We build belt and screw actuators for modular machines, and run and repair many of those machines ourselves.
We need a closed-loop two-phase stepper servo motor with a built-in encoder, to turn these actuators directly.

1. Volume is 5,000 a year. Aim for a price to us of 300 US dollars.
2. It bolts to our NEMA 34 faces: a 73 mm pilot socket and four M6 screws on a 69.6 mm square. Our pulleys have a 14 mm bore, take 30 mm of shaft, and use a 5 x 5 x 25 mm key.
3. Our controller chops a 48 V bus into two phases, 7 A each, and expects 200 full steps a turn.
4. Torque: 10 N m holding, 7 N m running slowly, 3 N m at 600 rpm, 1 N m at 1,500 rpm.
5. The shaft carries 220 N of belt pull 20 mm from the mounting face, and 60 N along its axis either way. Bearings must last 15,000 hours at 1,000 rpm.
6. The controller must see the angle in steps of 0.1 degree or finer, by 5 V differential A, B and index signals.
7. One 19-pin M23 cable runs to the controller. Two 24 V end sensors and an optional 24 V, 0.5 A brake plug into the motor with M12 A-coded plugs.
8. Behind the mounting face it has 250 mm of length and the 86 mm square of the frame. On one side only, connectors may reach 80 mm from the shaft's axis. Mass: 7 kg at most.
9. It works in dry, dusty halls up to 40 °C, without a fan, and may hold at full current all day. Dust must stay off the encoder and wiring.
10. Our fitters must be able to change the encoder or a connector with hand tools, leaving the rotor in place.
11. The maker should be an ordinary motor works, with machining, presswork, casting, moulding, winding, welding, coating and electronics in house or nearby, and catalogue parts bought in.

**Design reasoning**

## What the actuator asks of the shaft

There is no gearbox, so the motor itself must give 10 N m. Two hundred steps a turn means 50 rotor teeth, four steps to a tooth. At 600 rpm the phases then run at 600 / 60 x 50 = 500 Hz, and at 1,500 rpm at 1,250 Hz. The design must therefore hold hard and still take current at speed from only 48 V.

The belt pulls 27 mm in front of the front bearing's centre, and the bearings stand 135.5 mm apart. The front one takes 220 x 162.5 / 135.5 = 264 N, the rear one 44 N.

## Filling an 86 mm square with iron

| Choice | Taken | Alternative, and why it loses |
|---|---|---|
| Outer wall | The lamination stack itself | A 3 mm aluminium sleeve cuts the yoke from 6.5 to 3.5 mm. Half the flux of an 8 mm pole needs 4 mm. |
| Rotor | Four magnets, each between two toothed cups | One magnet has 1,064 mm² of face but would feed 2,980 mm² of teeth. With four, each feeds 745 mm². |
| Turns per coil | 32 | 45 turns double the inductance. Where inductance limits the current, torque falls to 32/45. |
| Encoder | Kit type, disc on the motor's shaft | A self-contained encoder adds its own bearings and a coupling, against the price aim. |
| Bells and housing | Die cast | The housing alone would start as a 1.2 kg aluminium block, mostly milled to chips. |

The stack is 348 sheets of 0.35 mm, 121.8 mm long. At 1,250 Hz the sheet matters: 0.35 mm has half the eddy loss of 0.5 mm, since that loss goes with thickness squared. Eight poles carry six teeth each. A pole pitch of 45° is 6.25 tooth pitches, so each pole lies a quarter tooth on from the last, which gives the 1.8° step.

The cups add up to 98 mm of active length. Ten newton metres then need 10 / (2π x 0.024² x 0.098) = 28 kPa of mean shear at the gap. I estimate 10.2 N m with warm magnets, still to be tested.

## Current in, heat out

A coil is 9.2 m of 0.9 mm wire: 0.0172 x 9.2 / 0.636 = 0.25 ohm. Two pairs in parallel make a phase, again 0.25 ohm, with about 6 mH. At 500 Hz that is 19 ohm, so the 48 V bus no longer drives 7 A. This is why torque falls with speed.

Holding at full current loses 2 x 7² x 0.25 = 24.5 W cold, about 32 W hot. Over 0.054 m² of side wall at 10 W/m²K, still air gives a rise of about 60 K, or 100 °C in a 40 °C hall. Class B insulation allows 130 °C. A wall that hot burns a hand, so the housing's end carries a hot-surface warning label, 50 mm a side, and fitters let the motor cool before they touch it.

## Keeping 0.1 mm of air all round

The bore is 48.2 mm and the rotor 48 mm. Stamped sheets do not stack that truly, so the dies leave 0.1 mm a side. The varnished stator is honed, and the bonded rotor is ground on its own journals. Both bells register in the honed bore with 48.21 mm spigots.

The magnets pull an off-centre rotor further off, by about 15 N a micron. The shaft must be stiffer than that. As a beam between the bearings, 48EI/L³ gives about 60 N a micron for a 24 mm core, but only 9 for a 15 mm one, which would let the rotor touch.

The shaft is stainless 303 because it is non-magnetic. A magnetic core would short each magnet from cup to cup. Its weakest section is at the keyway. Taken as an 11 mm circle, it sees 38 MPa of shear and 23 MPa of bending, about 70 MPa combined, against a yield near 240. Doubled for the keyway's notch, 140 MPa stays below a fatigue strength of about 240.

## Bearings and the path of the torque

Two shielded 6202 C3 bearings carry the rotor. A retaining ring holds the front one, which locates the shaft. The rear one slides under a wave spring: (11.4 − 4.5) x 14.5 = 100 N, and at least 91 N over the tolerances. That exceeds the 60 N axial load, so the front bearing stays seated when the shaft is pushed inwards.

Ten newton metres pass from stack to front bell by friction under four M4 tie screws, 45.3 mm from the axis. At a friction of 0.15 each needs about 370 N of clamp, which is little for an M4.

## Pieces and how they are made

| Piece | Material | Process and what it asks |
|---|---|---|
| Front bell, rear bell, adapter plate, housing | aluminium A380 | Die cast with draft, painted, then machined. Zinc weighs 2.4 times as much. |
| Stator and rotor sheets | electrical steel M270-35A | Stamped and interlocked in the die; a pierced end sheet parts each stack |
| Slot liner | PET film | Cut, folded hot |
| Slot wedge | PET strip | Die cut |
| End insulator | PA6-GF30 | Moulded, no side cores |
| Coil | enamelled copper | Needle-wound; the slot mouth is 2.6 mm for a 1.8 mm needle |
| Ring board, junction board | FR4 | Etched, drilled, soldered |
| Shaft | stainless steel 303 | Turned, milled, ground between centres |
| Rotor end ring | aluminium 6061-T6 | Turned |
| Rotor spacer | aluminium 5052-H32 | Stamped |
| Gasket | nitrile rubber | Die cut |

Turning a cup over shifts its teeth half a pitch, so one rotor die serves both poles. Bearings, ring magnets, springs, encoder, connectors, key, screws and warning label are bought.

## Wiring that lets go of the housing

A ring board joins the sixteen coil tails into two phases and carries a four-way header, which stands in a window of the rear bell. Four 1 mm² leads run from it to a junction board in the housing. That board also serves the encoder, sensors and brake. The leads have enough loop for the housing to stand 45 mm off while the last two plugs are worked.

Earth runs from the M23 through the housing, the plate's corner pads and the rear bell into the stack. The faces where the castings meet are cut after painting and stay bare, and the rear bell's bare spigot sits in the honed bore.

## Assembly and repair

1. Insulate, wind, varnish, bake and hone the stator.
2. Bond the rotor on its shaft, grind and magnetise it. Press on the rear bearing by its inner ring.
3. Fit the front bearing and its ring in the front bell. Press in the rotor with the inner ring backed by a sleeve, so that no ball carries the force.
4. Lower the stator over a guide mandrel. Add the rear bell with its spring and shim, and tighten the tie screws.
5. Fit plate and encoder, connect two plugs, close the housing, and stick the warning label on its end.

For repair, four M5 screws free the housing and two plugs release it. Two M3 screws and a set screw release the encoder. The rotor stays where it is.

## Verdict against the brief

Two changes are not yet in the model: it still has the motor plug and header whose contacts are rated for 105 °C, and JST connectors rated for 85 °C.

| Need | Verdict |
|---|---|
| 5,000 a year, 300 dollars | Not costed: quotes and labour are still to be added up. Castings, the bare stack, one rotor die and the kit encoder serve it. |
| Mounting face, shaft and key | Met: 73 mm pilot, 69.6 mm square, 14 mm shaft 35 mm long, 5 x 5 x 25 mm key |
| 48 V, 7 A, 200 steps | Met, heat apart: 1.75 V drives 7 A at standstill; 50 teeth x 4 = 200 steps |
| 10 and 7 N m; 3 at 600 rpm; 1 at 1,500 | To be tested; estimates leave almost no margin |
| 220 N and 60 N | Met: 140 MPa at the notch against 240, and 91 N of spring against 60 N |
| 15,000 h bearing life | To be tested. With the rotor 60 µm off centre the magnets add 450 N a bearing, so the front sees 714 N: (7,650 / 714)³ million turns, about 20,000 h. The grease's life near 100 °C is still to be worked out. |
| Angle in steps of 0.1° | Met: 1,000 lines, 4,000 counts, 0.09° |
| M23 and M12 connections | Met: three M12 sockets; 4 phase, 8 encoder, 4 sensor, 2 brake and 1 earth wire make 19 |
| 250 mm, 86 mm square, 80 mm to one side | Met: 220.8 mm, 86 mm, 69 mm before cables are plugged in. The buyer must say whether the 80 mm includes the cable's plug, which has 11 mm left. |
| 7 kg | Met: 6.0 kg |
| Full current at 40 °C | Not met, and the heat is still to be tested. At the estimated 100 °C the motor plug's contacts, 10 K warmer at 7 A, would pass their rated 105 °C. Still to be worked out before release: a pair rated for 125 °C at 7 A, with the rear bell's window and the ring board's holes to suit it. The JST connectors need a hotter-rated series, and the limits of encoder and sockets must be checked. |
| Dust | To be tested. Gasket and O-rings guard the housing, but the shaft has no seal, only the bearing's shields. If dust gets in, that bearing needs rubbing seals. |
| Repair with hand tools | Met: encoder as above; M12 sockets by a 19 mm hexagon, the M23 by four M2.5 screws and its earth lug's screw, once unplugged inside |
| Ordinary motor works | Met: the processes tabled above, and bought parts |

The weakest point is the air gap. With every fit at its limit the rotor may lie about 0.06 mm off centre, which leaves 0.04 mm. The sensor fuse holds only 0.29 A at 85 °C, and less if the housing gets hotter, against 0.2 A used; one that holds this at 100 °C must be chosen. The junction board has no locating pin beyond its screws, and several screws stand close to walls, so they need slim drivers.

design.py (build123d, millimetres) builds the pieces and their assembly, and ends with product, the parts list, where each made piece names the folder of its shop programs. Its other words: bodies: what moves as one, the first standing still; joins: how the copies of a body hold; joints: a tree, each at 0 in the pose drawn; cables: drawn only; order: each copy with the way it comes from, and how far; show: about six seconds of the product at work; stands: false if it is held, hung or bolted down; mounted: what a wall, door or bench holds; part_of: the larger machine; yearly: how many are made in a year; spec: the ratings, loads, sizes and flows of such a product; drives: what moves each axis; tolerances: datums, sizes and fits that matter, by piece. Part 1 of 2:

FILE: design.py
"""NEMA 34 two-phase hybrid stepper servo motor, 157 mm, with encoder and junction housing.

The motor's pieces are built with z along the shaft, pointing to the rear, and y up.
"""

import functools
import math

from build123d import *


# NEMA 34 mounting face
FRAME, CORNER_R = 86, 7
HALF = FRAME / 2
MOUNT_SQUARE, MOUNT_D = 69.6, 6.6
PILOT_D, PILOT_H = 73, 2
RECESS_D, RECESS_DEPTH = 66, 1
SHAFT_D, SHAFT_OUT = 14, 35

# Stator
STATOR_SHEET, STATOR_SHEETS = 0.35, 348
STACK = STATOR_SHEET * STATOR_SHEETS  # held to half a sheet by the count
SCALLOP_R, RIB_R = 5.5, 4.3
FLUTE_AT, FLUTE_R, FLUTE_DEPTH = 18, 2.5, 0.4
MARK_W, MARK_DEPTH = 2, 0.8  # on one side; each sheet lies a quarter turn on from the last
TIE_AT, TIE_HOLE = (-24.4, 38.2), 4.5
POLES, POLE_TEETH, POLE_W = 8, 6, 8
POLE_PITCH = 360 / POLES
BORE, YOKE, SHOE_BACK, SLOT_R, SLOT_MOUTH = 48.2, 36.5, 26.8, 0.75, 2.6
GAP_STOCK = 0.1  # a side, for honing the varnished stator and grinding the cured rotor
DIMPLE_D, DIMPLE_H = 2, 0.2  # half-sheared interlocks
STATOR_DIMPLE = (-TIE_AT[0], TIE_AT[1])

# Winding and its insulation
# A needle 1.8 wide passes the slot's mouth, and has a lane of 5 between two finished coils.
# A coil has 0.25 ohm and carries 3.5 A; a phase is two pairs of coils in parallel, 0.25 ohm and 6 mH for 7 A from 48 V.
COPPER_D, WIRE, WIRE_PITCH = 0.9, 0.95, 0.97  # bare, over the enamel, and as laid
TURNS, ROWS = 32, 9
LINER, LINER_START, CUFF, CUFF_PLAY = 0.25, 27.6, 1, 0.1  # the cuffs stand out of the stack, into the insulators
TONGUE_W, TONGUE_T, TONGUE_L = 7, 1.3, 3  # they centre an insulator, in the lanes between the coils
CHEEK, GUARD_H, GUARD_R, INSULATOR_WALL, LUG_W, LUG_H = 1.2, 11.7, 25.4, 1.2, 4, 0.8
FIRST_ROW = YOKE - SLOT_R - (ROWS - 1) * WIRE_PITCH
SADDLE_R = POLE_W / 2 + LINER
SADDLE_SPAN = (FIRST_ROW - WIRE_PITCH / 2, YOKE + CUFF_PLAY)
WEDGE_W, WEDGE_T = 13, 0.35

# Ring board on the rear insulator, with a Molex Mini-Fit header of four ways, whose high-current contacts warm by 10 K at 7 A
BOARD_T = 1.6
RING_BOARD_BORE, RING_BOARD_FLAT, RING_BOARD_CORNER, TAIL_HOLE = 52, 37.4, 38.7, 1.2
TAIL, CRANK_ANGLE, CRANK_R = GUARD_H + BOARD_T + 1, 45, 3  # the last turn is cranked up to its hole
SOCKET_R, SOCKET_ANGLE = 32, 3.5 * POLE_PITCH
MINI_FIT = dict(side=9.6, high=12.8, mated=22.4, floor=2.8, silo=3.7, rows=(-2.55, 2.95), pitch=4.2, pin=1.07, drill=1.4, latch=3.4)

# Rotor
ROTOR_SHEET, CUP_SHEETS = 0.35, 35
ROTOR_D, TEETH, GAP_W, GAP_DEPTH = 48, 50, 1.8, 1.2
TOOTH_PITCH = 360 / TEETH
ROTOR_DIMPLE_R = 20.7
SETS, MAGNET_T, MAGNET_D, SPACER_T, SPACER_D = 4, 3, 44, 1, 42
CUP = ROTOR_SHEET * CUP_SHEETS
ROTOR_SET = 2 * CUP + MAGNET_T
ROTOR_L = SETS * ROTOR_SET + (SETS - 1) * SPACER_T  # held to 0.5 by the choice of cups; 2.4 stays free before the rear hub
ROTOR_BORE, GLUE_PLAY, ROTOR_GAP = 24, 0.04, 0.9
TAB_W, TAB_H = 3.9, 1.6
END_RING_D, END_RING_T, END_RING_HUB, END_RING_L, END_RING_LEAD = ROTOR_D - 0.1, 1.5, 30, 4, (0.5, 1.1)
END_RING_BORE = ROTOR_BORE - GLUE_PLAY - 0.04

# 6202-2Z bearings and what holds them
JOURNAL_D, BEARING_D, BEARING_W, RACE_D = 15, 35, 11, 21.4
JOURNAL_FIT, SHOULDER_D = 0.005, 21  # the middle of k5; the shoulders touch the inner rings only
BALL_CIRCLE, BALL_D, SHIELD_D = 25, 6, 30.4
RING_T, RING_GROOVE_D, RING_GROOVE_W = 1.5, 37, 1.6  # DIN 472, 35 bore
SHIM_T, SHIM_BORE = 0.3, 27
WAVE_T, WAVE_TURNS, WAVE_FITTED, WAVE_FREE = 0.36, 3, 4.5, 11.4  # 14.5 N/mm: 91 to 106 N over the tolerances of stack, seats, shaft and bearings

# Castings
STOCK, DRAFT_OUT, DRAFT_IN, ROOT_R, LEAD_IN = 0.5, 1.5, 3, 1, 0.4
ROOM, ROOM_R, RIB_CORE = 38.8, 4, 5.5  # eight-sided room for the coil ends, and cores in the ribs
SPIGOT_D, SPIGOT_L, SPIGOT_RUN_OUT, RELIEF_D, RELIEF_DEPTH = BORE + 0.01, 2, 0.6, 27, 0.5  # k6 in the honed bore
FRONT_L, FRONT_FLANGE, SHAFT_HOLE = 15, 10, 17
POCKET_W, POCKET_DEPTH, POCKET_R = 9.8, 4.7, 0.6
FRONT_FLOOR, FRONT_SEAT = 2, 1.5
REAR_L, REAR_FLANGE, CAP_HOLE = 19, 9, 5.5
REAR_FLOOR, REAR_SEAT = 16, 16
BOSS_D, BOSS_BORE, BOSS_H, ENCODER_CIRCLE = 52, 32, 2, 46  # the encoder's base lies on this ring
BOSS_PLAY, BORE_CHAMFER, ENCODER_PILOT = 0.05, 0.6, 18  # the plate's bore clears the root of the boss
WINDOW_SPAN, WINDOW_W, WINDOW_R, WINDOW_DEPTH = (26.3, 38.9), 12, 2.2, 4.5  # for the ring board's header
PLATE_WINDOW_R, PLATE_WINDOW_W = 33.5, 14
PLATE_SCREW_AT, PLATE_PAD_H = (34.6, 14.3), 2
PLATE_T, GASKET_T, GASKET_GAP, GASKET_PAD_R = 4, 1, 0.8, 3.2
LIP_L, LIP_W, LIP_H, LIP_PLAY, M3_HOLE = 16, 2.5, 3.3, 0.3, 3.4
HOUSING_L, BLOCK_L, NOTCH, NOTCH_R, EDGE_R, END_R, STEP_R = 60, 19, 30.5, 4, 3, 1.5, 2
HOUSING_DRAFT, ROOM_DRAFT = 0.75, 1.3
WALL, TOP_WALL, END_WALL, CAP_BOSS_R = 3.5, 5, 3, 6.5
POST_D, POST_H, EARTH_AT = 7, 8, (-30.5, 18.5)

# Tapped holes: diameter, pitch, full thread depth, drilled depth
TIE_TAP, CAP_TAP = (4, 0.7, 8, 11), (5, 0.8, 12.6, 15)
ENCODER_TAP, M23_TAP = (3, 0.5, 6, 7.5), (2.5, 0.45, 5.5, 6.4)
POST_HOLE, EARTH_HOLE, FORMED_DEPTH, FORMED_TAPER = 2.87, 3.82, 7.5, 0.7  # cored for DIN 7500 screws

# Connectors: M12 x 1 A-coded sockets (IEC 61076-2-101) in M16 x 1.5, and an M23 x 1 flange receptacle
PORT_X, FRONT_ROW, REAR_ROW = 14, 20.5, 46
M12_AT = [(-PORT_X, FRONT_ROW), (PORT_X, FRONT_ROW), (PORT_X, REAR_ROW)]
M12_CLOCK = [18, 42, 30]  # as they screw home
M12_HEX, M12_HEX_H, M12_D, M12_H = 19, 2.7, 14, 10.5
M12_THREAD, M12_PITCH, M12_NECK = 16, 1.5, 7
M12_INSERT_D, M12_INSERT_H = 8.2, 12.3
M23_AT = (-PORT_X, REAR_ROW)
M23_FLANGE, M23_FLANGE_T, M23_SQUARE = 26, 2.7, 20
M23_D, M23_H, M23_NECK_D, M23_RING_AT, M23_BORE = 23, 26, 22, 12.6, 20.4
M23_FOOT_D, M23_FOOT_H = 23, 7
M23_HOLE, M23_BACK, M23_INSERT_D, M23_INSERT_TOP = 20, 9, 17, 15
M23_RING = (21, 1.5)  # O-rings: bore, cord
M12_SEAL, M23_SEAL, SEAL_SQUEEZE = (16, 1), (21, 1.5), 0.2  # they and the gasket keep dust out; the shaft has no seal

# Stations along the shaft, from the mounting face; POST_TOP from the housing's mouth
STACK_END = FRONT_L + STACK
PLATE_Z = STACK_END + REAR_L
HOUSING_Z = PLATE_Z + PLATE_T + GASKET_GAP
ENCODER_Z = PLATE_Z + BOSS_H
ROTOR_Z = FRONT_L + SPIGOT_L + ROTOR_GAP
REAR_BEARING_Z = STACK_END + REAR_SEAT - WAVE_FITTED - SHIM_T - BEARING_W
POST_TOP = HOUSING_L - END_WALL - POST_H

# Encoder
ENCODER_D, ENCODER_H, EAR_T, ENCODER_SOCKET, ENCODER_PILOT_L = 38, 17, 3, (0, -23), 3.5
HUB_D, HUB_FROM, HUB_L, SET_SCREW_Z = 14, 3.5, 10.5, 10.5
DISC_D, DISC_T, DISC_AT, READER_SLOT = 30, 0.2, 4.6, 1.8

# Shaft
SHAFT_STEP, END_CHAMFER, STEP_CHAMFER, CENTRE_D = -0.5, 0.5, 0.3, 2.5
CENTRE_DEPTH = CENTRE_D / 2 / math.tan(math.radians(30))
COLLAR_D, NECK_D, STUB_D, STUB_PLAY, STUB_FLAT, FLAT_L = 26, 12, 8, 0.01, 0.5, 9
NECK_Z, STUB_Z, SHAFT_END = REAR_BEARING_Z + BEARING_W + 1, ENCODER_Z + HUB_FROM, ENCODER_Z + 14.2  # the encoder's hub stops on the neck
KEY_W, KEY_L, KEY_DEPTH, KEY_Z, KEY_ANGLE = 5, 25, 3, -19, -15  # DIN 6885 A
KEYWAY_W, KEYWAY_L = KEY_W - 0.027, KEY_L + 0.1  # the middle of 5 P9
TAB_WAY_W, TAB_WAY_DEPTH = 4, 1.8
BAND_FROM, BAND_L, BAND_T, BAND_GRIP = -25.5, 14, 0.6, 0.05

# Junction board, seen from its parts side
BOARD_X, BOARD_Y, BOARD_R, BOARD_HOLE = (-36, 36), (-24, 13), 2, 3.5
BOARD_SCREWS = [(-31.5, 7.5), (31.5, 7.5), (-31.5, -19.5), (10.5, -19.5)]
CLIP_AT, CLIP_HOLE, CLIP_W, CLIP_H, CLIP_T, CLIP_WALL = (12.5, 0), 4, 8.4, 25, 4, 1.2  # a wire saddle for the motor leads
XH = dict(pitch=2.5, end=2.45, sides=(-3.4, 2.35), floor=2, high=7, mated=9.8, pin=0.64, drill=1)  # JST XH
VH = dict(pitch=3.96, end=1.95, sides=(-4.8, 3.7), floor=3.2, high=10.9, mated=16.5, pin=1.14, drill=1.7)  # JST VH
CONTACT_GRIP = 0.04
HEADERS = {  # name, series, ways, middle of the pin row
    "J1": ("Signal", XH, 14, (-14, -9)),
    "J2": ("Encoder", XH, 8, (-6.5, -18.5)),
    "J3": ("Sensor", XH, 3, (-8.5, 8.5)),
    "J4": ("Sensor", XH, 3, (5, 8.5)),
    "J5": ("Brake", XH, 2, (-21, 8.5)),
    "J6": ("Phase", VH, 4, (25.5, -3.5)),
    "J7": ("Phase", VH, 4, (25.5, -16.5)),
}

# Screws and washers
TIE_HEAD, M23_HEAD = (7, 2.6, 1.1), (5, 2.1, 1.1)  # across, high, edge radius
TIE_L = 140
FLAT_WASHER, SPRING_WASHER = (4.3, 8, 0.5), (4.1, 7.6, 0.9)
M23_WASHER = (2.6, 5.1, 0.6)
LUG_T, TOOTH_WASHER = 0.8, (4.3, 8, 0.5)

# Hot-surface warning label on the housing's end: the wall may reach 100 C
LABEL_SIDE, LABEL_T, LABEL_CORNER = 50, 0.2, 2

UPWARD = (Align.CENTER, Align.CENTER, Align.MIN)
DOWNWARD = (Align.CENTER, Align.CENTER, Align.MAX)


def slope(degrees):
    return math.tan(math.radians(degrees))


def turned(point, degrees):
    c, s = math.cos(math.radians(degrees)), math.sin(math.radians(degrees))
    return (point[0] * c - point[1] * s, point[0] * s + point[1] * c, *point[2:])


def four(point):
    return [turned(point, 90 * k) for k in range(4)]


MOUNT_HOLES = four((MOUNT_SQUARE / 2, MOUNT_SQUARE / 2))
SOCKET = Rot(0, 0, SOCKET_ANGLE) * Pos(SOCKET_R, 0)
SOCKET_PINS = [(x, side * MINI_FIT["pitch"] / 2) for x in MINI_FIT["rows"] for side in (-1, 1)]
ENCODER_SCREWS = [(ENCODER_CIRCLE / 2, 0), (-ENCODER_CIRCLE / 2, 0)]
POSTS = [(-x, y) for x, y in BOARD_SCREWS]
M23_SCREWS = [(M23_AT[0] + a, M23_AT[1] + b) for a, b in four((M23_SQUARE / 2, M23_SQUARE / 2))]


def level(z):
    return Plane.XY.offset(z)


def rim(part, z):
    """The edges that lie flat at height z."""
    return [e for e in part.edges() if abs(e.bounding_box().min.Z - z) < 1e-3 and abs(e.bounding_box().max.Z - z) < 1e-3]


def half_section(points):
    """A closed outline of (radius, z), to be revolved about z."""
    with BuildSketch(Plane.XZ) as section:
        with BuildLine():
            Polyline(points, close=True)
        make_face()
    return section.sketch


def tapped_holes(tap, places):
    """Blind holes that run into -z of each place: the thread at its major diameter, then the tap drill."""
    d, pitch, thread, drilled = tap
    core = (d - pitch) / 2
    with BuildPart() as hole:
        revolve(half_section([(0, 0), (d / 2, 0), (d / 2, -thread), (core, -thread), (core, -drilled), (0, -drilled - core * slope(20))]), Axis.Z)
    return [place * hole.part for place in places]


def from_front(points, z):
    return [Location((x, y, z), (180, 0, 0)) for x, y in points]


def from_rear(points, z):
    return [Location((x, y, z)) for x, y in points]


def from_top(points):
    return [Location((x, HALF, z), (-90, 0, 0)) for x, z in points]


# ---------------------------------------------------------------- stator

def stack_outline():
    """The frame's square, its corners scalloped round the mounting screws."""
    side = MOUNT_SQUARE / 2 - SCALLOP_R
    with BuildSketch() as outline:
        Rectangle(FRAME, FRAME)
        with PolarLocations(0, 4), Locations((side, side)):
            Rectangle(HALF, HALF, align=Align.MIN, mode=Mode.SUBTRACT)
        fillet([v for v in outline.vertices() if max(abs(v.X), abs(v.Y)) < HALF - 1], SCALLOP_R)
        fillet([v for v in outline.vertices() if max(abs(v.X), abs(v.Y)) > HALF - 0.1], RIB_R)
    return outline.sketch


def winding_slots(lining=0.0):
    """The eight slots between poles, shoes and yoke, less a lining on poles and yoke."""
    with BuildSketch() as slots:
        RegularPolygon(YOKE - lining, POLES, major_radius=False, rotation=POLE_PITCH / 2)
        RegularPolygon(SHOE_BACK, POLES, major_radius=False, mode=Mode.SUBTRACT)
        with PolarLocations(YOKE, POLES):
            Rectangle(YOKE, POLE_W + 2 * lining, mode=Mode.SUBTRACT)
        if lining < SLOT_R:
            fillet([v for v in slots.vertices() if math.hypot(v.X, v.Y) > YOKE - lining], SLOT_R - lining)
    return slots.sketch


def stator_gaps():
    """Mouths of the gaps between the teeth of all poles; x points into the air gap."""
    return [Rot(0, 0, pole * POLE_PITCH + (k - POLE_TEETH / 2 + 1) * TOOTH_PITCH) * Location((BORE / 2, 0), 180)
            for pole in range(POLES) for k in range(POLE_TEETH - 1)]


def stator_edge():
    with BuildSketch() as edge:
        add(stack_outline())
        with PolarLocations(0, 4), Locations(*[(x, HALF + FLUTE_R - FLUTE_DEPTH) for x in (-FLUTE_AT, FLUTE_AT)]):
            Circle(FLUTE_R, mode=Mode.SUBTRACT)
    return edge.sketch


def interlocks(points, sheet, end):
    """Pegs on the rear of a sheet, and the pits in its front that they were pushed from. A stack's end sheet is pierced there instead."""
    def studs(z, height):
        return [Pos(x, y, z) * Solid.make_cylinder(DIMPLE_D / 2, height) for x, y in points]
    return ([], studs(0, sheet)) if end else (studs(sheet, DIMPLE_H), studs(0, DIMPLE_H))


def make_stator_lamination(end=False):
    edge, slots = stator_edge(), winding_slots()
    pegs, pits = interlocks(four(STATOR_DIMPLE), STATOR_SHEET, end)
    with BuildPart() as sheet:
        with BuildSketch():
            add(edge)
            add(slots, mode=Mode.SUBTRACT)
            Circle(BORE / 2, mode=Mode.SUBTRACT)
            with PolarLocations((BORE / 2 + SHOE_BACK) / 2, POLES, POLE_PITCH / 2):
                Rectangle(2 * SLOT_MOUTH, SLOT_MOUTH, mode=Mode.SUBTRACT)
            with Locations(stator_gaps()):
                Ellipse(GAP_DEPTH, GAP_W / 2, mode=Mode.SUBTRACT)
            with Locations(four(TIE_AT)):
                Circle(TIE_HOLE / 2, mode=Mode.SUBTRACT)
            with Locations((0, HALF)):
                Rectangle(MARK_W, 2 * MARK_DEPTH, mode=Mode.SUBTRACT)
        extrude(amount=STATOR_SHEET)
        for peg in pegs:
            add(peg)
        add(pits, mode=Mode.SUBTRACT)
    return sheet.part


def make_stator_end_sheet():
    return make_stator_lamination(end=True)


def slot_lining(outer, inner):
    """A band along poles and yoke of every slot, from one distance off the iron to another."""
    big, small = winding_slots(outer), winding_slots(inner)
    with BuildSketch() as band:
        add(big)
        add(small, mode=Mode.SUBTRACT)
        RegularPolygon(LINER_START, POLES, major_radius=False, rotation=POLE_PITCH / 2, mode=Mode.SUBTRACT)
    return band.sketch


def lanes(width):
    """Strips along the middle of the slots, out through the corners of the yoke."""
    with BuildSketch() as strips:
        with PolarLocations(YOKE, POLES, POLE_PITCH / 2):
            Rectangle(12, width)
    return strips.sketch


def make_slot_liner():
    """Its cuffs are notched for the insulators' tongues."""
    first = min(slot_lining(0, LINER).faces(), key=lambda f: (f.center() - Vector(turned((YOKE, 0), POLE_PITCH / 2))).length)
    notches = lanes(TONGUE_W + 1)
    with BuildPart() as liner:
        extrude(level(-CUFF) * first, STACK + 2 * CUFF, dir=(0, 0, 1))
        for z in (-CUFF, STACK):
            extrude(level(z) * notches, CUFF, mode=Mode.SUBTRACT)
    return liner.part


def make_slot_wedge():
    with BuildPart() as wedge:
        with BuildSketch():
            RectangleRounded(STACK, WEDGE_W, 1)
        extrude(amount=WEDGE_T)
    return wedge.part


def cheek_hollows():
    """What is open on an insulator's side of the iron: windows for the cuffs, the bore, the mouths, and pockets in the saddles."""
    slots, over_tongues = winding_slots(-CUFF_PLAY), slot_lining(-CUFF_PLAY, LINER + TONGUE_T) & lanes(TONGUE_W)
    with BuildPart() as hollows:
        with BuildSketch():
            add(slots)
            add(over_tongues, mode=Mode.SUBTRACT)
            Circle(GUARD_R)
            with PolarLocations(GUARD_R, POLES, POLE_PITCH / 2):
                Rectangle(2 * SLOT_MOUTH, SLOT_MOUTH + 1)
        extrude(amount=CHEEK)
        with BuildSketch():
            with PolarLocations(sum(SADDLE_SPAN) / 2, POLES):
                Rectangle(SADDLE_SPAN[1] - SADDLE_SPAN[0] - 1, POLE_W - 2 * (INSULATOR_WALL + 2 * CUFF_PLAY))
        extrude(amount=CHEEK + SADDLE_R - 1.4, taper=22)
    return hollows.part


def make_end_insulator():
    """Covers one end of the stack (at z = 0), carries the coil ends on a saddle over each pole, and seats the ring board between eight lugs."""
    inner_wall, outer_wall = SADDLE_SPAN
    hollows, lugs = cheek_hollows(), lanes(LUG_W)
    tongues = slot_lining(LINER + CUFF_PLAY, LINER + TONGUE_T) & lanes(TONGUE_W)
    with BuildSketch(level(CHEEK)) as guards:
        RegularPolygon(SHOE_BACK - 0.1, POLES, major_radius=False)
        RegularPolygon(inner_wall, POLES, major_radius=False, rotation=POLE_PITCH / 2, mode=Mode.INTERSECT)
        Circle(GUARD_R, mode=Mode.SUBTRACT)
        with PolarLocations(GUARD_R, POLES, POLE_PITCH / 2):
            Rectangle(2 * SLOT_MOUTH, SLOT_MOUTH + 1, mode=Mode.SUBTRACT)
    with BuildPart() as insulator:
        with BuildSketch() as outline:
            RegularPolygon(outer_wall + INSULATOR_WALL, POLES, major_radius=False, rotation=POLE_PITCH / 2)
            fillet(outline.vertices(), ROOM_R - 1)
        extrude(amount=GUARD_H + LUG_H, taper=0.6)
        with BuildSketch(level(CHEEK)):
            RegularPolygon(outer_wall, POLES, major_radius=False, rotation=POLE_PITCH / 2)
        extrude(amount=GUARD_H + LUG_H, taper=-0.6, mode=Mode.SUBTRACT)
        with BuildSketch(level(GUARD_H)):
            Circle(HALF)
            add(lugs, mode=Mode.SUBTRACT)
        extrude(amount=LUG_H, mode=Mode.SUBTRACT)
        extrude(guards.sketch, GUARD_H - CHEEK, taper=0.9)
        extrude(tongues, TONGUE_L, dir=(0, 0, -1))
        with PolarLocations((inner_wall + outer_wall) / 2, POLES), Locations(Location((0, 0, CHEEK), (0, 90, 90))):
            Cylinder(SADDLE_R, outer_wall - inner_wall + 0.4, 180, align=(Align.CENTER, Align.MIN, Align.CENTER))
        add(hollows, mode=Mode.SUBTRACT)
    return insulator.part


def coil_strands(turns=TURNS):
    """Where each straight strand lies, in winding order: (out from the shaft, across the pole).

    The first layer lies on the liner, and the wire climbs to the next at the front; the innermost row is left to the starting tail.
    """
    strands, row, across, step = [], 0, SADDLE_R + WIRE / 2, 1
    for _ in range(turns):
        strands.append((FIRST_ROW + row * WIRE_PITCH, across))
        if row == (ROWS - 1 if step > 0 else 1):
            across, step = across + WIRE_PITCH, -step
        strands.append((FIRST_ROW + row * WIRE_PITCH, -across))
        row += step
    return strands


def tail_crank():
    """The last strand starts on another turn and bends back to upright: where each of the two bends ends."""
    last, following = (Vector(*strand, STACK + CHEEK) for strand in coil_strands(TURNS + 1)[-3:-1])
    angle = math.radians(CRANK_ANGLE)
    stride = (following - last).normalized() * (1 - math.cos(angle)) + Vector(0, 0, math.sin(angle))
    knee = last + stride * (following - last).length / 2
    return knee, knee + stride * CRANK_R


COIL_TAILS = [coil_strands()[0], tuple(tail_crank()[1])[:2]]  # start, end


def make_coil():
    strands, (knee, foot) = coil_strands(), tail_crank()
    front, rear = -CHEEK, STACK + CHEEK
    with BuildPart() as coil:
        with BuildLine() as path:
            for k, strand in enumerate(strands):
                start, end = (front, rear) if k % 2 else (rear if k else STACK + TAIL, front)
                Line((*strand, start), (*strand, end))
                turn = TangentArc((*strand, end), (*strands[k + 1], end) if k + 1 < len(strands) else knee, tangent=(0, 0, end - start))
            TangentArc(knee, foot, tangent=turn % 1)
            Line(foot, (*COIL_TAILS[1], STACK + TAIL))
        with BuildSketch(Plane((*strands[0], STACK + TAIL))):
            Circle(WIRE / 2)
        sweep(path=path.wire())
    return coil.part


def ring_board_outline():
    with BuildSketch() as outline:
        RegularPolygon(RING_BOARD_FLAT, POLES, major_radius=False, rotation=POLE_PITCH / 2)
        RegularPolygon(RING_BOARD_CORNER, POLES, major_radius=False, mode=Mode.INTERSECT)
    return outline.sketch


def make_ring_board():
    outline = ring_board_outline()
    with BuildPart() as board:
        with BuildSketch():
            add(outline)
            Circle(RING_BOARD_BORE / 2, mode=Mode.SUBTRACT)
            with PolarLocations(0, POLES), Locations(COIL_TAILS):
                Circle(TAIL_HOLE / 2, mode=Mode.SUBTRACT)
            with Locations(SOCKET), Locations(SOCKET_PINS):
                Circle(MINI_FIT["drill"] / 2, mode=Mode.SUBTRACT)
        extrude(amount=BOARD_T)
    return board.part


# ---------------------------------------------------------------- rotor

def rotor_gaps():
    """A quarter pitch off the tab, so that a cup turned over lies half a tooth on."""
    return [Rot(0, 0, (k + 0.25) * TOOTH_PITCH) * Pos(ROTOR_D / 2, 0) for k in range(TEETH)]


def keyed_bore():
    with BuildSketch() as bore:
        Circle(ROTOR_BORE / 2)
        with Locations((ROTOR_BORE / 2, 0)):
            RectangleRounded(2 * TAB_H, TAB_W, 0.3, mode=Mode.SUBTRACT)
    return bore.sketch


def make_rotor_lamination(end=False):
    bore = keyed_bore()
    pegs, pits = interlocks(four(turned((ROTOR_DIMPLE_R, 0), 45)), ROTOR_SHEET, end)
    with BuildPart() as sheet:
        with BuildSketch():
            Circle(ROTOR_D / 2)
            add(bore, mode=Mode.SUBTRACT)
            with Locations(rotor_gaps()):
                Ellipse(GAP_DEPTH, GAP_W / 2, mode=Mode.SUBTRACT)
        extrude(amount=ROTOR_SHEET)
        for peg in pegs:
            add(peg)
        add(pits, mode=Mode.SUBTRACT)
    return sheet.part


def make_rotor_end_sheet():
    return make_rotor_lamination(end=True)


def make_rotor_end_ring():
    """Pressed on behind the last cup: it keeps the pack shut, and its tapered rim leads the stator's bore over the teeth."""
    bore, r, hub, (narrower, lead) = END_RING_BORE / 2, END_RING_D / 2, END_RING_HUB / 2, END_RING_LEAD
    with BuildPart() as ring:
        revolve(half_section([(bore + STEP_CHAMFER, 0), (r, 0), (r, END_RING_T - lead), (r - narrower, END_RING_T), (hub, END_RING_T),
                              (hub, END_RING_L), (bore, END_RING_L), (bore, STEP_CHAMFER)]), Axis.Z)
    return ring.part


def make_rotor_spacer():
    bore = keyed_bore()
    with BuildPart() as spacer:
        with BuildSketch():
            Circle(SPACER_D / 2)
            add(bore, mode=Mode.SUBTRACT)
        extrude(amount=SPACER_T)
    return spacer.part


def make_ring(bore, outside, thickness):
    with BuildPart() as ring:
        with BuildSketch():
            Circle(outside / 2)
            Circle(bore / 2, mode=Mode.SUBTRACT)
        extrude(amount=thickness)
    return ring.part


def shaft_steps():
    """Diameter, from and to of each step. The thick core stands up to the side pull of the magnets."""
    journal, shoulder = JOURNAL_D + JOURNAL_FIT, FRONT_SEAT + BEARING_W
    return [(SHAFT_D, -SHAFT_OUT, SHAFT_STEP), (journal, SHAFT_STEP, shoulder), (COLLAR_D, shoulder, ROTOR_Z), (ROTOR_BORE - GLUE_PLAY, ROTOR_Z, REAR_BEARING_Z),
            (journal, REAR_BEARING_Z, NECK_Z), (NECK_D, NECK_Z, STUB_Z), (STUB_D - STUB_PLAY, STUB_Z, SHAFT_END)]


def shaft_profile(stock=0.0):
    """Radius and z from the nose to the stub, with a lead-in at each step; stock is what grinding takes."""
    (nose, front, collar, core, rear, neck, stub), c = [d / 2 + stock for d, _, _ in shaft_steps()], STEP_CHAMFER + stock
    shoulder, end, collar, neck, abutment = FRONT_SEAT + BEARING_W, END_CHAMFER + stock, collar - stock, neck - stock, SHOULDER_D / 2
    return [(nose - end, -SHAFT_OUT), (nose, end - SHAFT_OUT), (nose, SHAFT_STEP), (front, SHAFT_STEP + front - nose), (front, shoulder),
            (abutment, shoulder), (collar, shoulder + collar - abutment), (collar, ROTOR_Z - STEP_CHAMFER), (collar - STEP_CHAMFER, ROTOR_Z),
            (core, ROTOR_Z), (core, REAR_BEARING_Z - core + abutment), (abutment, REAR_BEARING_Z), (rear, REAR_BEARING_Z), (rear, NECK_Z - c), (rear - c, NECK_Z),
            (neck, NECK_Z), (neck, STUB_Z - STEP_CHAMFER), (neck - STEP_CHAMFER, STUB_Z), (stub, STUB_Z), (stub, SHAFT_END - c), (stub - c, SHAFT_END)]


def make_shaft():
    centres = [(CENTRE_D / 2, SHAFT_END), (0, SHAFT_END - CENTRE_DEPTH), (0, CENTRE_DEPTH - SHAFT_OUT), (CENTRE_D / 2, -SHAFT_OUT)]
    with BuildPart() as shaft:
        revolve(half_section(shaft_profile() + centres), Axis.Z)
        with BuildSketch(Plane.YZ.offset(SHAFT_D / 2 - KEY_DEPTH)):
            with Locations((0, KEY_Z)):
                SlotOverall(KEYWAY_L, KEYWAY_W, rotation=90)
        extrude(amount=SHAFT_D, mode=Mode.SUBTRACT)
        with BuildSketch(Plane.YZ.offset(ROTOR_BORE / 2 - TAB_WAY_DEPTH)):  # for the tabs of the rotor sheets
            start, end = ROTOR_Z - TAB_WAY_W / 2, REAR_BEARING_Z + TAB_WAY_W
            with Locations((0, (start + end) / 2)):
                SlotOverall(end - start, TAB_WAY_W, rotation=90)
        extrude(amount=COLLAR_D, mode=Mode.SUBTRACT)
        with Locations((STUB_D / 2 - STUB_FLAT, 0, SHAFT_END - FLAT_L)):
            Box(STUB_D, STUB_D, FLAT_L, align=(Align.MIN, Align.CENTER, Align.MIN), mode=Mode.SUBTRACT)
    return shaft.part


def make_key():
    with BuildPart() as key:
        with BuildSketch(Plane.YZ):
            SlotOverall(KEY_L, KEY_W, rotation=90)
        extrude(amount=KEY_W)
    return key.part


def make_key_band():
    """Shrunk over shaft and key, to keep the key until a pulley is fitted."""
    r, corner = SHAFT_D / 2 - BAND_GRIP, (SHAFT_D / 2 - KEY_DEPTH + KEY_W - BAND_GRIP, KEY_W / 2)
    touch = turned((r, 0), math.degrees(math.atan2(corner[1], corner[0]) + math.acos(r / math.hypot(*corner))))
    with BuildSketch() as inside:
        with BuildLine():
            Polyline(touch, corner, (corner[0], -corner[1]), (touch[0], -touch[1]))
            ThreePointArc((touch[0], -touch[1]), (-r, 0), touch)
        make_face()
    with BuildPart() as band:
        with BuildSketch():
            add(inside.sketch)
            offset(amount=BAND_T)
            add(inside.sketch, mode=Mode.SUBTRACT)
        extrude(amount=BAND_L)
    return band.part


# ---------------------------------------------------------------- bells

def coil_room(mouth, floor, pads=()):
    """The cast hollow of a bell, between its rim and its bearing hub."""
    way = math.copysign(1, floor - mouth)
    tip, depth = mouth - way * SPIGOT_L, abs(floor - mouth)
    hub = SPIGOT_D / 2 + STOCK
    with BuildPart() as room:
        with BuildSketch(level(mouth)) as outline:
            RegularPolygon(ROOM, POLES, major_radius=False, rotation=POLE_PITCH / 2)
            fillet(outline.vertices(), ROOM_R)
        extrude(amount=depth, dir=(0, 0, way), taper=DRAFT_IN)
        revolve(half_section([(0, tip), (hub, tip), (hub + (depth + SPIGOT_L) * slope(DRAFT_OUT), floor), (0, floor)]), Axis.Z, mode=Mode.SUBTRACT)
        fillet(rim(room, floor), ROOT_R)
        for pad in pads:
            add(pad, mode=Mode.SUBTRACT)
    return room.part


def hub_end(mouth, floor):
    """The part of the cast hub that stands beyond the rim, and the core of its bearing seat."""
    way = math.copysign(1, floor - mouth)
    tip, hub, seat = mouth - way * SPIGOT_L, SPIGOT_D / 2 + STOCK, BEARING_D / 2 - STOCK
    with BuildPart() as end:
        revolve(half_section([(0, tip), (hub, tip), (hub + SPIGOT_L * slope(DRAFT_OUT), mouth), (0, mouth)]), Axis.Z)
    with BuildPart() as core:
        revolve(half_section([(0, tip), (seat, tip), (seat - abs(floor - tip) * slope(2), floor), (0, floor)]), Axis.Z)
        fillet(rim(core, floor), ROOT_R)
    return end.part, core.part


def spigot_cut(rim_z, way):
    """What the lathe takes from a bell's rim, spigot and hub end; way points into the bell."""
    r, tip = SPIGOT_D / 2, rim_z - way * SPIGOT_L
    far, run_out = tip - way * 2, rim_z + way * SPIGOT_RUN_OUT
    return half_section([(0, far), (0, tip), (r - LEAD_IN, tip), (r, tip + way * LEAD_IN), (r, run_out), (ROOM - 5, run_out), (ROOM - 5, rim_z), (FRAME, rim_z), (FRAME, far)])


def seat_cut(tip, floor, hole, through):
    """A bearing seat, the relief under the inner ring and the shaft's hole."""
    way, r = math.copysign(1, floor - tip), BEARING_D / 2
    relief = floor + way * RELIEF_DEPTH
    return half_section([(0, tip), (r + LEAD_IN, tip), (r, tip + way * LEAD_IN), (r, floor), (RELIEF_D / 2, floor), (RELIEF_D / 2, relief),
                         (hole / 2, relief), (hole / 2, through), (0, through)])


def cored_leads(places, d, depth, taper=DRAFT_IN, tip=0):
    """Tapered holes that the die's pins leave."""
    with BuildPart() as pin:
        Cone(d / 2 - depth * slope(taper), d / 2, depth, align=DOWNWARD)
        if tip:
            fillet(rim(pin, -depth), tip)
    return [place * pin.part for place in places]


def front_bell_pins():
    """They core the ribs out from the side of the stack."""
    return cored_leads(from_rear(four(STATOR_DIMPLE), FRONT_L + STOCK), RIB_CORE, 13, tip=ROOT_R) + cored_leads(from_rear(four(TIE_AT), FRONT_L + STOCK), TIE_HOLE - STOCK, 9)


def rear_bell_pins():
    return cored_leads(from_front(four(STATOR_DIMPLE), -STOCK), RIB_CORE, 16, 2, ROOT_R) + cored_leads(from_front(four(TIE_AT), -STOCK), 3.1, 9)


@functools.cache
def front_bell_casting():
    """Parted behind the flange, with stock on both faces, the pilot, the spigot and the seat."""
    mouth, pilot = FRONT_L + STOCK, PILOT_D / 2 + STOCK
    neck, room, (hub, seat), pins = stack_outline(), coil_room(mouth, FRONT_FLOOR), hub_end(mouth, FRONT_FLOOR), front_bell_pins()
    with BuildPart() as pockets:
        with BuildSketch(level(-STOCK)):
            with PolarLocations(0, 4), Locations((TIE_AT[0], TIE_AT[1] + POCKET_W / 2)):
                SlotCenterToCenter(POCKET_W, POCKET_W, rotation=90)
        extrude(amount=POCKET_DEPTH + STOCK, taper=DRAFT_IN)
        fillet(rim(pockets, POCKET_DEPTH), POCKET_R)
    with BuildPart() as bell:
        with BuildSketch(level(FRONT_FLANGE)):
            RectangleRounded(FRAME, FRAME, CORNER_R)
        extrude(amount=FRONT_FLANGE + STOCK, dir=(0, 0, -1), taper=DRAFT_OUT)
        extrude(level(FRONT_FLANGE) * neck, mouth - FRONT_FLANGE, taper=DRAFT_OUT)
        revolve(half_section([(0, 0), (pilot + 1.3, 0), (pilot + 0.1, -STOCK - 0.7), (pilot, -PILOT_H - STOCK), (RECESS_D / 2 + STOCK, -PILOT_H - STOCK),
                              (RECESS_D / 2 - RECESS_DEPTH, RECESS_DEPTH - PILOT_H), (0, RECESS_DEPTH - PILOT_H)]), Axis.Z)
        add(hub)
        add([room, seat, pockets.part, *pins], mode=Mode.SUBTRACT)
        add(cored_leads(from_front(MOUNT_HOLES, -STOCK), MOUNT_D - STOCK, FRONT_FLANGE + STOCK), mode=Mode.SUBTRACT)
    return bell.part


def make_front_bell():
    casting, pilot, groove = front_bell_casting(), PILOT_D / 2, FRONT_SEAT + BEARING_W
    with BuildPart() as bell:
        add(casting)
        revolve(half_section([(0, -PILOT_H), (pilot - LEAD_IN, -PILOT_H), (pilot, LEAD_IN - PILOT_H), (pilot, 0), (FRAME, 0),
                              (FRAME, -2 * PILOT_H), (0, -2 * PILOT_H)]), Axis.Z, mode=Mode.SUBTRACT)
        revolve(spigot_cut(FRONT_L, -1), Axis.Z, mode=Mode.SUBTRACT)
        revolve(seat_cut(FRONT_L + SPIGOT_L, FRONT_SEAT, SHAFT_HOLE, -PILOT_H), Axis.Z, mode=Mode.SUBTRACT)
        with Locations((0, 0, groove)):
            Cylinder(RING_GROOVE_D / 2, RING_GROOVE_W, align=UPWARD, mode=Mode.SUBTRACT)
        with Locations(from_front(MOUNT_HOLES, 0)):
            CounterSinkHole(MOUNT_D / 2, MOUNT_D / 2 + 0.2, FRONT_FLANGE + 1, 90)
        with Locations(four(TIE_AT)):
            Hole(TIE_HOLE / 2)
    return bell.part


@functools.cache
def rear_bell_casting():
    """Parted in front of the flange; z = 0 is the face that meets the stack."""
    parting, boss = REAR_L - REAR_FLANGE, BOSS_D / 2 + STOCK
    with BuildPart() as pads:
        with Locations(from_front(four(PLATE_SCREW_AT), REAR_FLOOR)):
            Cone(4.5, 4, PLATE_PAD_H, align=UPWARD)
    neck, room, (hub, seat) = stack_outline(), coil_room(-STOCK, REAR_FLOOR, pads.solids()), hub_end(-STOCK, REAR_SEAT - STOCK)
    with BuildPart() as bell:
        with BuildSketch(level(parting)):
            RectangleRounded(FRAME, FRAME, CORNER_R)
        extrude(amount=REAR_FLANGE + STOCK, taper=DRAFT_OUT)
        extrude(level(parting) * neck, parting + STOCK, dir=(0, 0, -1), taper=DRAFT_OUT)
        revolve(half_section([(0, REAR_L), (boss + 1.3, REAR_L), (boss + 0.1, REAR_L + STOCK + 0.7), (boss, REAR_L + BOSS_H + STOCK), (BOSS_BORE / 2 + 1, REAR_L + BOSS_H + STOCK),
                              (BOSS_BORE / 2 - 1, REAR_L + STOCK), (0, REAR_L + STOCK)]), Axis.Z)
        add(hub)
        add([room, seat, *rear_bell_pins()], mode=Mode.SUBTRACT)
        add(cored_leads(from_rear(MOUNT_HOLES, REAR_L + STOCK), CAP_HOLE - STOCK, REAR_FLANGE + STOCK), mode=Mode.SUBTRACT)
        add(cored_leads(from_rear(four(TIE_AT), REAR_L + STOCK), RIB_CORE, 6, tip=ROOT_R), mode=Mode.SUBTRACT)
    return bell.part


def make_rear_bell():
    casting, boss, top = rear_bell_casting(), (BOSS_D - BOSS_PLAY) / 2, REAR_L + BOSS_H
    with BuildPart() as bell:
        add(casting)
        revolve(half_section([(0, top), (boss - LEAD_IN, top), (boss, top - LEAD_IN), (boss, REAR_L), (FRAME, REAR_L),
                              (FRAME, top + 2), (0, top + 2)]), Axis.Z, mode=Mode.SUBTRACT)
        revolve(spigot_cut(0, 1), Axis.Z, mode=Mode.SUBTRACT)
        revolve(seat_cut(-SPIGOT_L, REAR_SEAT, ENCODER_PILOT, top), Axis.Z, mode=Mode.SUBTRACT)
        with Locations(from_rear(MOUNT_HOLES, REAR_L)):
            Hole(CAP_HOLE / 2, REAR_FLANGE + 1)
        with BuildSketch(level(REAR_L)):
            with PolarLocations(sum(WINDOW_SPAN) / 2, 1, SOCKET_ANGLE):
                RectangleRounded(WINDOW_SPAN[1] - WINDOW_SPAN[0], WINDOW_W, WINDOW_R)
        extrude(amount=-WINDOW_DEPTH, mode=Mode.SUBTRACT)
        with Locations(from_rear(four(PLATE_SCREW_AT), REAR_L)):
            Hole(3 / 2, REAR_L - REAR_FLOOR + PLATE_PAD_H + 1)
        add(tapped_holes(TIE_TAP, from_front(four(TIE_AT), 0)), mode=Mode.SUBTRACT)
        add(tapped_holes(ENCODER_TAP, from_rear(ENCODER_SCREWS, top)), mode=Mode.SUBTRACT)
    return bell.part


# ---------------------------------------------------------------- adapter plate, gasket and housing

def housing_mouth():
    """The housing's opening: inside its walls and the bosses of the four cap screws."""
    side = MOUNT_SQUARE / 2 - CAP_BOSS_R
    with BuildSketch() as mouth:
        with Locations((0, (WALL - TOP_WALL) / 2)):
            Rectangle(FRAME - 2 * WALL, FRAME - WALL - TOP_WALL)
        with PolarLocations(0, 4), Locations((side, side)):
            Rectangle(HALF, HALF, align=Align.MIN, mode=Mode.SUBTRACT)
        fillet([v for v in mouth.vertices() if max(abs(v.X), abs(v.Y)) < side + 1], CAP_BOSS_R)
        fillet([v for v in mouth.vertices() if max(abs(v.X), abs(v.Y)) > HALF - TOP_WALL - 0.1], EDGE_R)
    return mouth.sketch


def corner_pads(radius):
    """The four corners outside the gasket, which reach this far round each cap screw."""
    side = MOUNT_SQUARE / 2 - radius
    with BuildSketch() as pads:
        with PolarLocations(0, 4), Locations((side, side)):
            RectangleRounded(HALF, HALF, radius, align=Align.MIN)
    return pads.sketch


@functools.cache
def adapter_plate_casting():
    """Parted at its front face. Corner pads limit the gasket's squeeze and carry the earth to the housing, and four lips centre it."""
    top, pads = PLATE_T + GASKET_GAP + STOCK, corner_pads(GASKET_PAD_R)
    with BuildPart() as plate:
        with BuildSketch(level(-STOCK)):
            RectangleRounded(FRAME, FRAME, CORNER_R)
        extrude(amount=top + STOCK, taper=DRAFT_OUT)
        with BuildSketch(level(PLATE_T)):
            Rectangle(FRAME + 2, FRAME + 2)
            add(pads, mode=Mode.SUBTRACT)
        extrude(amount=GASKET_GAP + STOCK, mode=Mode.SUBTRACT)
        with BuildSketch(level(PLATE_T)):
            for k, wall in enumerate((WALL, TOP_WALL, WALL, WALL)):
                with Locations(Rot(0, 0, 90 * k) * Pos(HALF - wall - LIP_PLAY - LIP_W / 2, 0)):
                    RectangleRounded(LIP_W, LIP_L, 1)
        extrude(amount=LIP_H, taper=5)
        with BuildSketch(level(PLATE_T)):
            Circle(BOSS_D / 2 - STOCK)
            with PolarLocations(PLATE_WINDOW_R / 2, 1, SOCKET_ANGLE):
                SlotCenterToCenter(PLATE_WINDOW_R, PLATE_WINDOW_W)
        extrude(amount=PLATE_T + STOCK, dir=(0, 0, -1), taper=DRAFT_IN, mode=Mode.SUBTRACT)
    return plate.part


def make_adapter_plate():
    casting, pads = adapter_plate_casting(), corner_pads(GASKET_PAD_R + 1)
    with BuildPart() as plate:
        add(casting)
        Box(2 * FRAME, 2 * FRAME, 2 * STOCK, align=DOWNWARD, mode=Mode.SUBTRACT)
        extrude(level(PLATE_T + GASKET_GAP) * pads, 2 * STOCK, mode=Mode.SUBTRACT)
        Hole(BOSS_D / 2)
        Cone(BOSS_D / 2 + BORE_CHAMFER, BOSS_D / 2, BORE_CHAMFER, align=UPWARD, mode=Mode.SUBTRACT)
        with Locations(MOUNT_HOLES):
            Hole(CAP_HOLE / 2)
        with Locations(four(PLATE_SCREW_AT)):
            Hole(M3_HOLE / 2)
    return plate.part


def gasket_edge():
    pads = corner_pads(GASKET_PAD_R + 0.1)
    with BuildSketch() as edge:
        Rectangle(FRAME - 0.6, FRAME - 0.6)
        add(pads, mode=Mode.SUBTRACT)
        fillet([v for v in edge.vertices() if max(abs(v.X), abs(v.Y)) > HALF - 1], 1)
    return edge.sketch


def make_gasket():
    edge, mouth = gasket_edge(), housing_mouth()
    with BuildPart() as gasket:
        with BuildSketch():
            add(edge)
            add(mouth, mode=Mode.SUBTRACT)
        extrude(amount=GASKET_T)
    return gasket.part


def housing_block(length):
    """A slide forms the top, which therefore has no draft."""
    with BuildPart() as block:
        Box(FRAME, FRAME, length, align=UPWARD)
        draft([f for f in block.faces() if abs(f.normal_at().Z) < 0.5 and f.normal_at().Y < 0.5], Plane.XY, HOUSING_DRAFT)
        fillet([e for e in block.edges() if e.bounding_box().size.Z > 1], CORNER_R)
    return block.part


@functools.cache
def housing_skin():
    """Square at the mouth, with rounded steps at the corners, and a cross behind them."""
    block, whole = housing_block(BLOCK_L), housing_block(HOUSING_L)
    with BuildPart() as corners:
        add(block)
        fillet(rim(corners, BLOCK_L), STEP_R)
    with BuildPart() as skin:
        add(whole)
        with BuildSketch(level(BLOCK_L - 2 * STEP_R)):
            with PolarLocations(0, 4), Locations((NOTCH, NOTCH)):
                RectangleRounded(HALF, HALF, NOTCH_R, align=Align.MIN)
        extrude(amount=HOUSING_L, taper=-HOUSING_DRAFT, mode=Mode.SUBTRACT)
        fillet([e for e in skin.edges() if e.bounding_box().size.Z > 1 and e.bounding_box().min.Z > 1
                and max(abs(e.center().X), abs(e.center().Y)) > HALF - 2], EDGE_R)
        fillet(rim(skin, HOUSING_L), END_R)
        add(corners.part)
    return skin.part


@functools.cache
def housing_core():
    """All that the die's core forms: the room, less posts and ribs, and the cored screw holes."""
    floor, step, side = HOUSING_L - END_WALL, BLOCK_L - END_WALL, NOTCH - END_WALL
    mouth = housing_mouth()
    with BuildSketch() as cross:
        with Locations((0, (WALL - TOP_WALL) / 2)):
            Rectangle(FRAME - 2 * WALL, FRAME - WALL - TOP_WALL)
        with PolarLocations(0, 4), Locations((side + 0.3, side + 0.3)):
            Rectangle(HALF, HALF, align=Align.MIN, mode=Mode.SUBTRACT)
        fillet([v for v in cross.vertices() if max(abs(v.X), abs(v.Y)) < side + 1], NOTCH_R + END_WALL)
        fillet([v for v in cross.vertices() if max(abs(v.X), abs(v.Y)) > HALF - TOP_WALL - 0.1], EDGE_R)
    rib_from = REAR_ROW - M23_SQUARE / 2 - 3
    with BuildPart() as room:
        extrude(cross.sketch, floor, taper=ROOM_DRAFT)
        with Locations(from_front(POSTS, floor)):
            Cone(POST_D / 2 + POST_H * slope(DRAFT_IN), POST_D / 2, POST_H, align=UPWARD, mode=Mode.SUBTRACT)
        with Locations(from_front([EARTH_AT], floor)):
            Cone(4.5 + POST_H * slope(DRAFT_IN), 4.5, POST_H, align=UPWARD, mode=Mode.SUBTRACT)
        with BuildSketch(level(floor)):  # ribs under the M23's screws
            with Locations((M23_AT[0] + M23_SQUARE / 2, HALF - 2.5)):
                RectangleRounded(6.5, 12, 2.5)
            with Locations((M23_AT[0] - M23_SQUARE / 2 - 3, HALF - 2.5)):
                RectangleRounded(12.5, 12, 2.5)
        extrude(amount=floor - rib_from, dir=(0, 0, -1), taper=ROOM_DRAFT, mode=Mode.SUBTRACT)
        fillet(rim(room, floor), 0.8)
        extrude(mouth, step, taper=ROOM_DRAFT)
        extrude(mouth, STOCK, dir=(0, 0, -1))
        add(cored_leads(from_front(MOUNT_HOLES, -STOCK), 4, 12))
        add(cored_leads(from_front(POSTS, POST_TOP), POST_HOLE, FORMED_DEPTH, FORMED_TAPER))
        add(cored_leads(from_front([EARTH_AT], POST_TOP), EARTH_HOLE, FORMED_DEPTH, FORMED_TAPER))
    return room.part


def port_cores():
    depth = TOP_WALL + 5
    return cored_leads(from_top(M12_AT), M12_THREAD - M12_PITCH - STOCK, depth - 2) + cored_leads(from_top([M23_AT]), M23_HOLE - STOCK, depth + 1)

@functools.cache
def housing_casting():
    skin, core, ports = housing_skin(), housing_core(), port_cores()
    with BuildPart() as housing:
        add(skin)
        extrude(housing.faces().sort_by(Axis.Z)[0], STOCK)
        add(core, mode=Mode.SUBTRACT)
        add(ports, mode=Mode.SUBTRACT)
    return housing.part


def make_housing():
    casting = housing_casting()
    with BuildPart() as housing:
        add(casting)
        Box(2 * FRAME, 2 * FRAME, 2 * STOCK, align=DOWNWARD, mode=Mode.SUBTRACT)
        with Locations(from_top(M12_AT)):
            Hole(M12_THREAD / 2, TOP_WALL + 4)
        with Locations(from_top([M23_AT])):
            Hole(M23_HOLE / 2, TOP_WALL + 6)
        add(tapped_holes(M23_TAP, from_top(M23_SCREWS)), mode=Mode.SUBTRACT)
        add(tapped_holes(CAP_TAP, from_front(MOUNT_HOLES, 0)), mode=Mode.SUBTRACT)
    return housing.part


# ---------------------------------------------------------------- junction board and its plugs

def pin_row(series, ways, middle=(0, 0)):
    return [(middle[0] + (k - (ways - 1) / 2) * series["pitch"], middle[1]) for k in range(ways)]


def make_junction_board():
    with BuildPart() as board:
        with BuildSketch():
            with Locations((BOARD_X[0], BOARD_Y[0])):
                RectangleRounded(BOARD_X[1] - BOARD_X[0], BOARD_Y[1] - BOARD_Y[0], BOARD_R, align=Align.MIN)
            with Locations(BOARD_SCREWS):
                Circle(BOARD_HOLE / 2, mode=Mode.SUBTRACT)
            with Locations(CLIP_AT):
                Circle(CLIP_HOLE / 2, mode=Mode.SUBTRACT)
            for _, series, ways, middle in HEADERS.values():
                with Locations(pin_row(series, ways, middle)):
                    Circle(series["drill"] / 2, mode=Mode.SUBTRACT)
        extrude(amount=BOARD_T)
    return board.part


def plug_outline(series, ways):
    """A plug seen from above, with the rib that keys it."""
    (low, high), span = series["sides"], (ways - 1) * series["pitch"]
    with BuildSketch() as outline:
        with Locations((0, (low + high) / 2)):
            Rectangle(span + 2 * series["end"] - 1.6, high - low - 1.6)
        with Locations((-span / 2, high - 0.8)):
            Rectangle(1.2, 1.6)
    return outline.sketch


def make_header(series, ways):
    (low, high), pocket = series["sides"], plug_outline(series, ways)
    with BuildPart() as header:
        with Locations((0, (low + high) / 2)):
            Box((ways - 1) * series["pitch"] + 2 * series["end"], high - low, series["high"], align=UPWARD)
        extrude(level(series["floor"]) * pocket, series["high"], mode=Mode.SUBTRACT)
        with BuildSketch(level(-3.4)):
            with Locations(pin_row(series, ways)):
                Rectangle(series["pin"], series["pin"])
        extrude(amount=3.4 + series["high"] - 1)
    return header.part


def make_plug(series, ways):
    """z = 0 is the foot of its header."""
    outline = plug_outline(series, ways)
    with BuildPart() as plug:
        extrude(level(series["floor"]) * outline, series["mated"] - series["floor"])
        with BuildSketch():
            with Locations(pin_row(series, ways)):
                Rectangle(series["pin"] - CONTACT_GRIP, series["pin"] - CONTACT_GRIP)
        extrude(amount=series["high"], mode=Mode.SUBTRACT)
    return plug.part


def make_motor_header():
    """The ramp for the plug's latch points along x."""
    side, high, floor, silo, pin = (MINI_FIT[size] for size in ("side", "high", "floor", "silo", "pin"))
    with BuildPart() as header:
        Box(side, side, high, align=UPWARD)
        with BuildSketch(Plane.XZ):
            Polygon((side / 2, high - 3.4), (side / 2 + 1.4, high - 3.4), (side / 2, high), align=None)
        extrude(amount=MINI_FIT["latch"] / 2, both=True)
        with Locations(from_rear(SOCKET_PINS, floor)):
            Box(silo - 0.3, silo, high, align=UPWARD, mode=Mode.SUBTRACT)
        with Locations(from_rear(SOCKET_PINS, -3.5)):
            Box(pin, pin, high + 1.5, align=UPWARD)
    return header.part


def make_motor_plug():
    """z = 0 is the foot of its header."""
    side, high, floor, silo, pin, mated = (MINI_FIT[size] for size in ("side", "high", "floor", "silo", "pin", "mated"))
    with BuildPart() as plug:
        with Locations((0, 0, high)):
            Box(side, side, mated - high, align=UPWARD)
        with Locations(from_rear(SOCKET_PINS, floor + 0.4)):
            Box(silo - 0.4, silo - 0.1, high, align=UPWARD)
            Box(pin - CONTACT_GRIP, pin - CONTACT_GRIP, high - floor, align=UPWARD, mode=Mode.SUBTRACT)
        with Locations((side / 2 + 2.1, 0, high - 5)):
            Box(1.2, MINI_FIT["latch"], mated - high + 5, align=UPWARD)
        with Locations((side / 2, 0, high + 2)):
            Box(4, MINI_FIT["latch"], 1.2, align=UPWARD)
    return plug.part


def make_wire_saddle():
    """Stands on the board at z = 0; two barbed prongs snap through its hole."""
    prong = CLIP_HOLE / 2 - 0.3
    with BuildPart() as saddle:
        with BuildSketch(Plane.XZ):
            RectangleRounded(CLIP_W, CLIP_H, 1.5, align=(Align.CENTER, Align.MIN))
            with Locations((0, CLIP_H / 2)):
                Rectangle(CLIP_W - 2 * CLIP_WALL, CLIP_H - 2 * CLIP_WALL, mode=Mode.SUBTRACT)
            with Locations((0, CLIP_H)):
                Rectangle(0.6, 3 * CLIP_WALL, mode=Mode.SUBTRACT)
        extrude(amount=CLIP_T / 2, both=True)
        with BuildSketch(Plane.XZ):
            Polygon((prong - 0.8, 0), (prong - 0.8, -BOARD_T - 3), (prong - 0.2, -BOARD_T - 3), (prong + 0.7, -BOARD_T), (prong, -BOARD_T), (prong, 0), align=None)
            mirror(about=Plane.YZ)
        extrude(amount=1, both=True)
    return saddle.part


# ---------------------------------------------------------------- bought units

def make_encoder_case():
    """Its boss centres it in the rear bell."""
    socket = plug_outline(XH, 8)
    with BuildPart() as case:
        Cylinder(ENCODER_D / 2, ENCODER_H, align=UPWARD)
        with BuildSketch(level(EAR_T)):
            with Locations((0, ENCODER_SOCKET[1] + 6)):
                RectangleRounded(26, 22, 2)
        extrude(amount=ENCODER_H - EAR_T)
        with BuildSketch():
            SlotCenterToCenter(ENCODER_CIRCLE, 5.6)
            with Locations(ENCODER_SCREWS):
                Circle(M3_HOLE / 2, mode=Mode.SUBTRACT)
        extrude(amount=EAR_T)
        Cylinder(ENCODER_PILOT / 2 - 0.02, ENCODER_PILOT_L, align=DOWNWARD)
        chamfer(rim(case, -ENCODER_PILOT_L), LEAD_IN)
        with Locations((0, 0, 1.5)):
            Cylinder(ENCODER_D / 2 - 1.5, ENCODER_H - 3, align=UPWARD, mode=Mode.SUBTRACT)
        with Locations((0, 0, 2)):
            Cylinder(NECK_D / 2 + 0.75, ENCODER_PILOT_L + 2, align=DOWNWARD, mode=Mode.SUBTRACT)
        with Locations((0, -DISC_D / 2 + 1, 1.5)):  # the reader's fork
            Box(10, 8, 7, align=UPWARD)
        with Locations((0, 0, DISC_AT)):
            Cylinder(DISC_D / 2 + 0.7, READER_SLOT, mode=Mode.SUBTRACT)
        with Locations(Rot(0, 0, KEY_ANGLE) * Location((ENCODER_D / 2, 0, SET_SCREW_Z), (0, 90, 0))):
            Hole(2, 4)
        extrude(Pos(*ENCODER_SOCKET, ENCODER_H) * socket, XH["high"] - XH["floor"], dir=(0, 0, -1), mode=Mode.SUBTRACT)
        with Locations(from_rear(pin_row(XH, 8, ENCODER_SOCKET), ENCODER_H - 1)):
            Box(XH["pin"], XH["pin"], XH["high"] - XH["floor"], align=DOWNWARD)
    return case.part


def make_encoder_disc():
    """The flat in its bore clocks it, so that the set screw meets the flat of the stub."""
    with BuildPart() as disc:
        with Locations((0, 0, HUB_FROM)):
            Cylinder(HUB_D / 2, HUB_L, align=UPWARD)
        with Locations((0, 0, DISC_AT)):
            Cylinder(DISC_D / 2, DISC_T)
        Hole(STUB_D / 2)
        with Locations((STUB_D / 2 - STUB_FLAT + 0.1, 0, HUB_FROM + HUB_L)):
            Box(1, STUB_D / 2, FLAT_L - 1.5, align=(Align.MIN, Align.CENTER, Align.MAX))
        with Locations(Location((HUB_D / 2, 0, SET_SCREW_Z), (0, 90, 0))):
            Hole(3 / 2, HUB_D / 2)
    return disc.part


def seal_groove(seal):
    bore, cord = seal
    return half_section([(bore / 2, 0), (bore / 2 + 1.25 * cord, 0), (bore / 2 + 1.25 * cord, cord * (1 - SEAL_SQUEEZE)), (bore / 2, cord * (1 - SEAL_SQUEEZE))])


def make_m12_shell():
    with BuildPart() as shell:
        with BuildSketch():
            RegularPolygon(M12_HEX / 2, 6, major_radius=False)
        extrude(amount=M12_HEX_H)
        revolve(half_section([(0, 0), (M12_HEX * 0.56, 0), (M12_HEX * 0.56, M12_HEX_H - 0.6), (M12_HEX / 2, M12_HEX_H), (0, M12_HEX_H)]), Axis.Z, mode=Mode.INTERSECT)
        Cylinder(M12_D / 2, M12_H, align=UPWARD)
        chamfer(rim(shell, M12_H), LEAD_IN)
        Cylinder(M12_THREAD / 2, M12_NECK, align=DOWNWARD)
        revolve(seal_groove(M12_SEAL), Axis.Z, mode=Mode.SUBTRACT)
        with Locations((0, 0, M12_H)):
            CounterBoreHole(M12_INSERT_D / 2, 12 / 2, 8)
    return shell.part


def make_m12_insert():
    with BuildPart() as insert:
        with Locations((0, 0, -M12_NECK)):
            Cylinder((M12_INSERT_D + CONTACT_GRIP) / 2, M12_NECK + M12_INSERT_H, align=UPWARD)
        chamfer(rim(insert, M12_INSERT_H), LEAD_IN)
        with BuildSketch(level(M12_INSERT_H)):
            with PolarLocations(2.5, 4, 45):
                Circle(0.6)
            with Locations((0, M12_INSERT_D / 2)):
                Rectangle(1.4, 1.8)
        extrude(amount=-8, mode=Mode.SUBTRACT)
    return insert.part
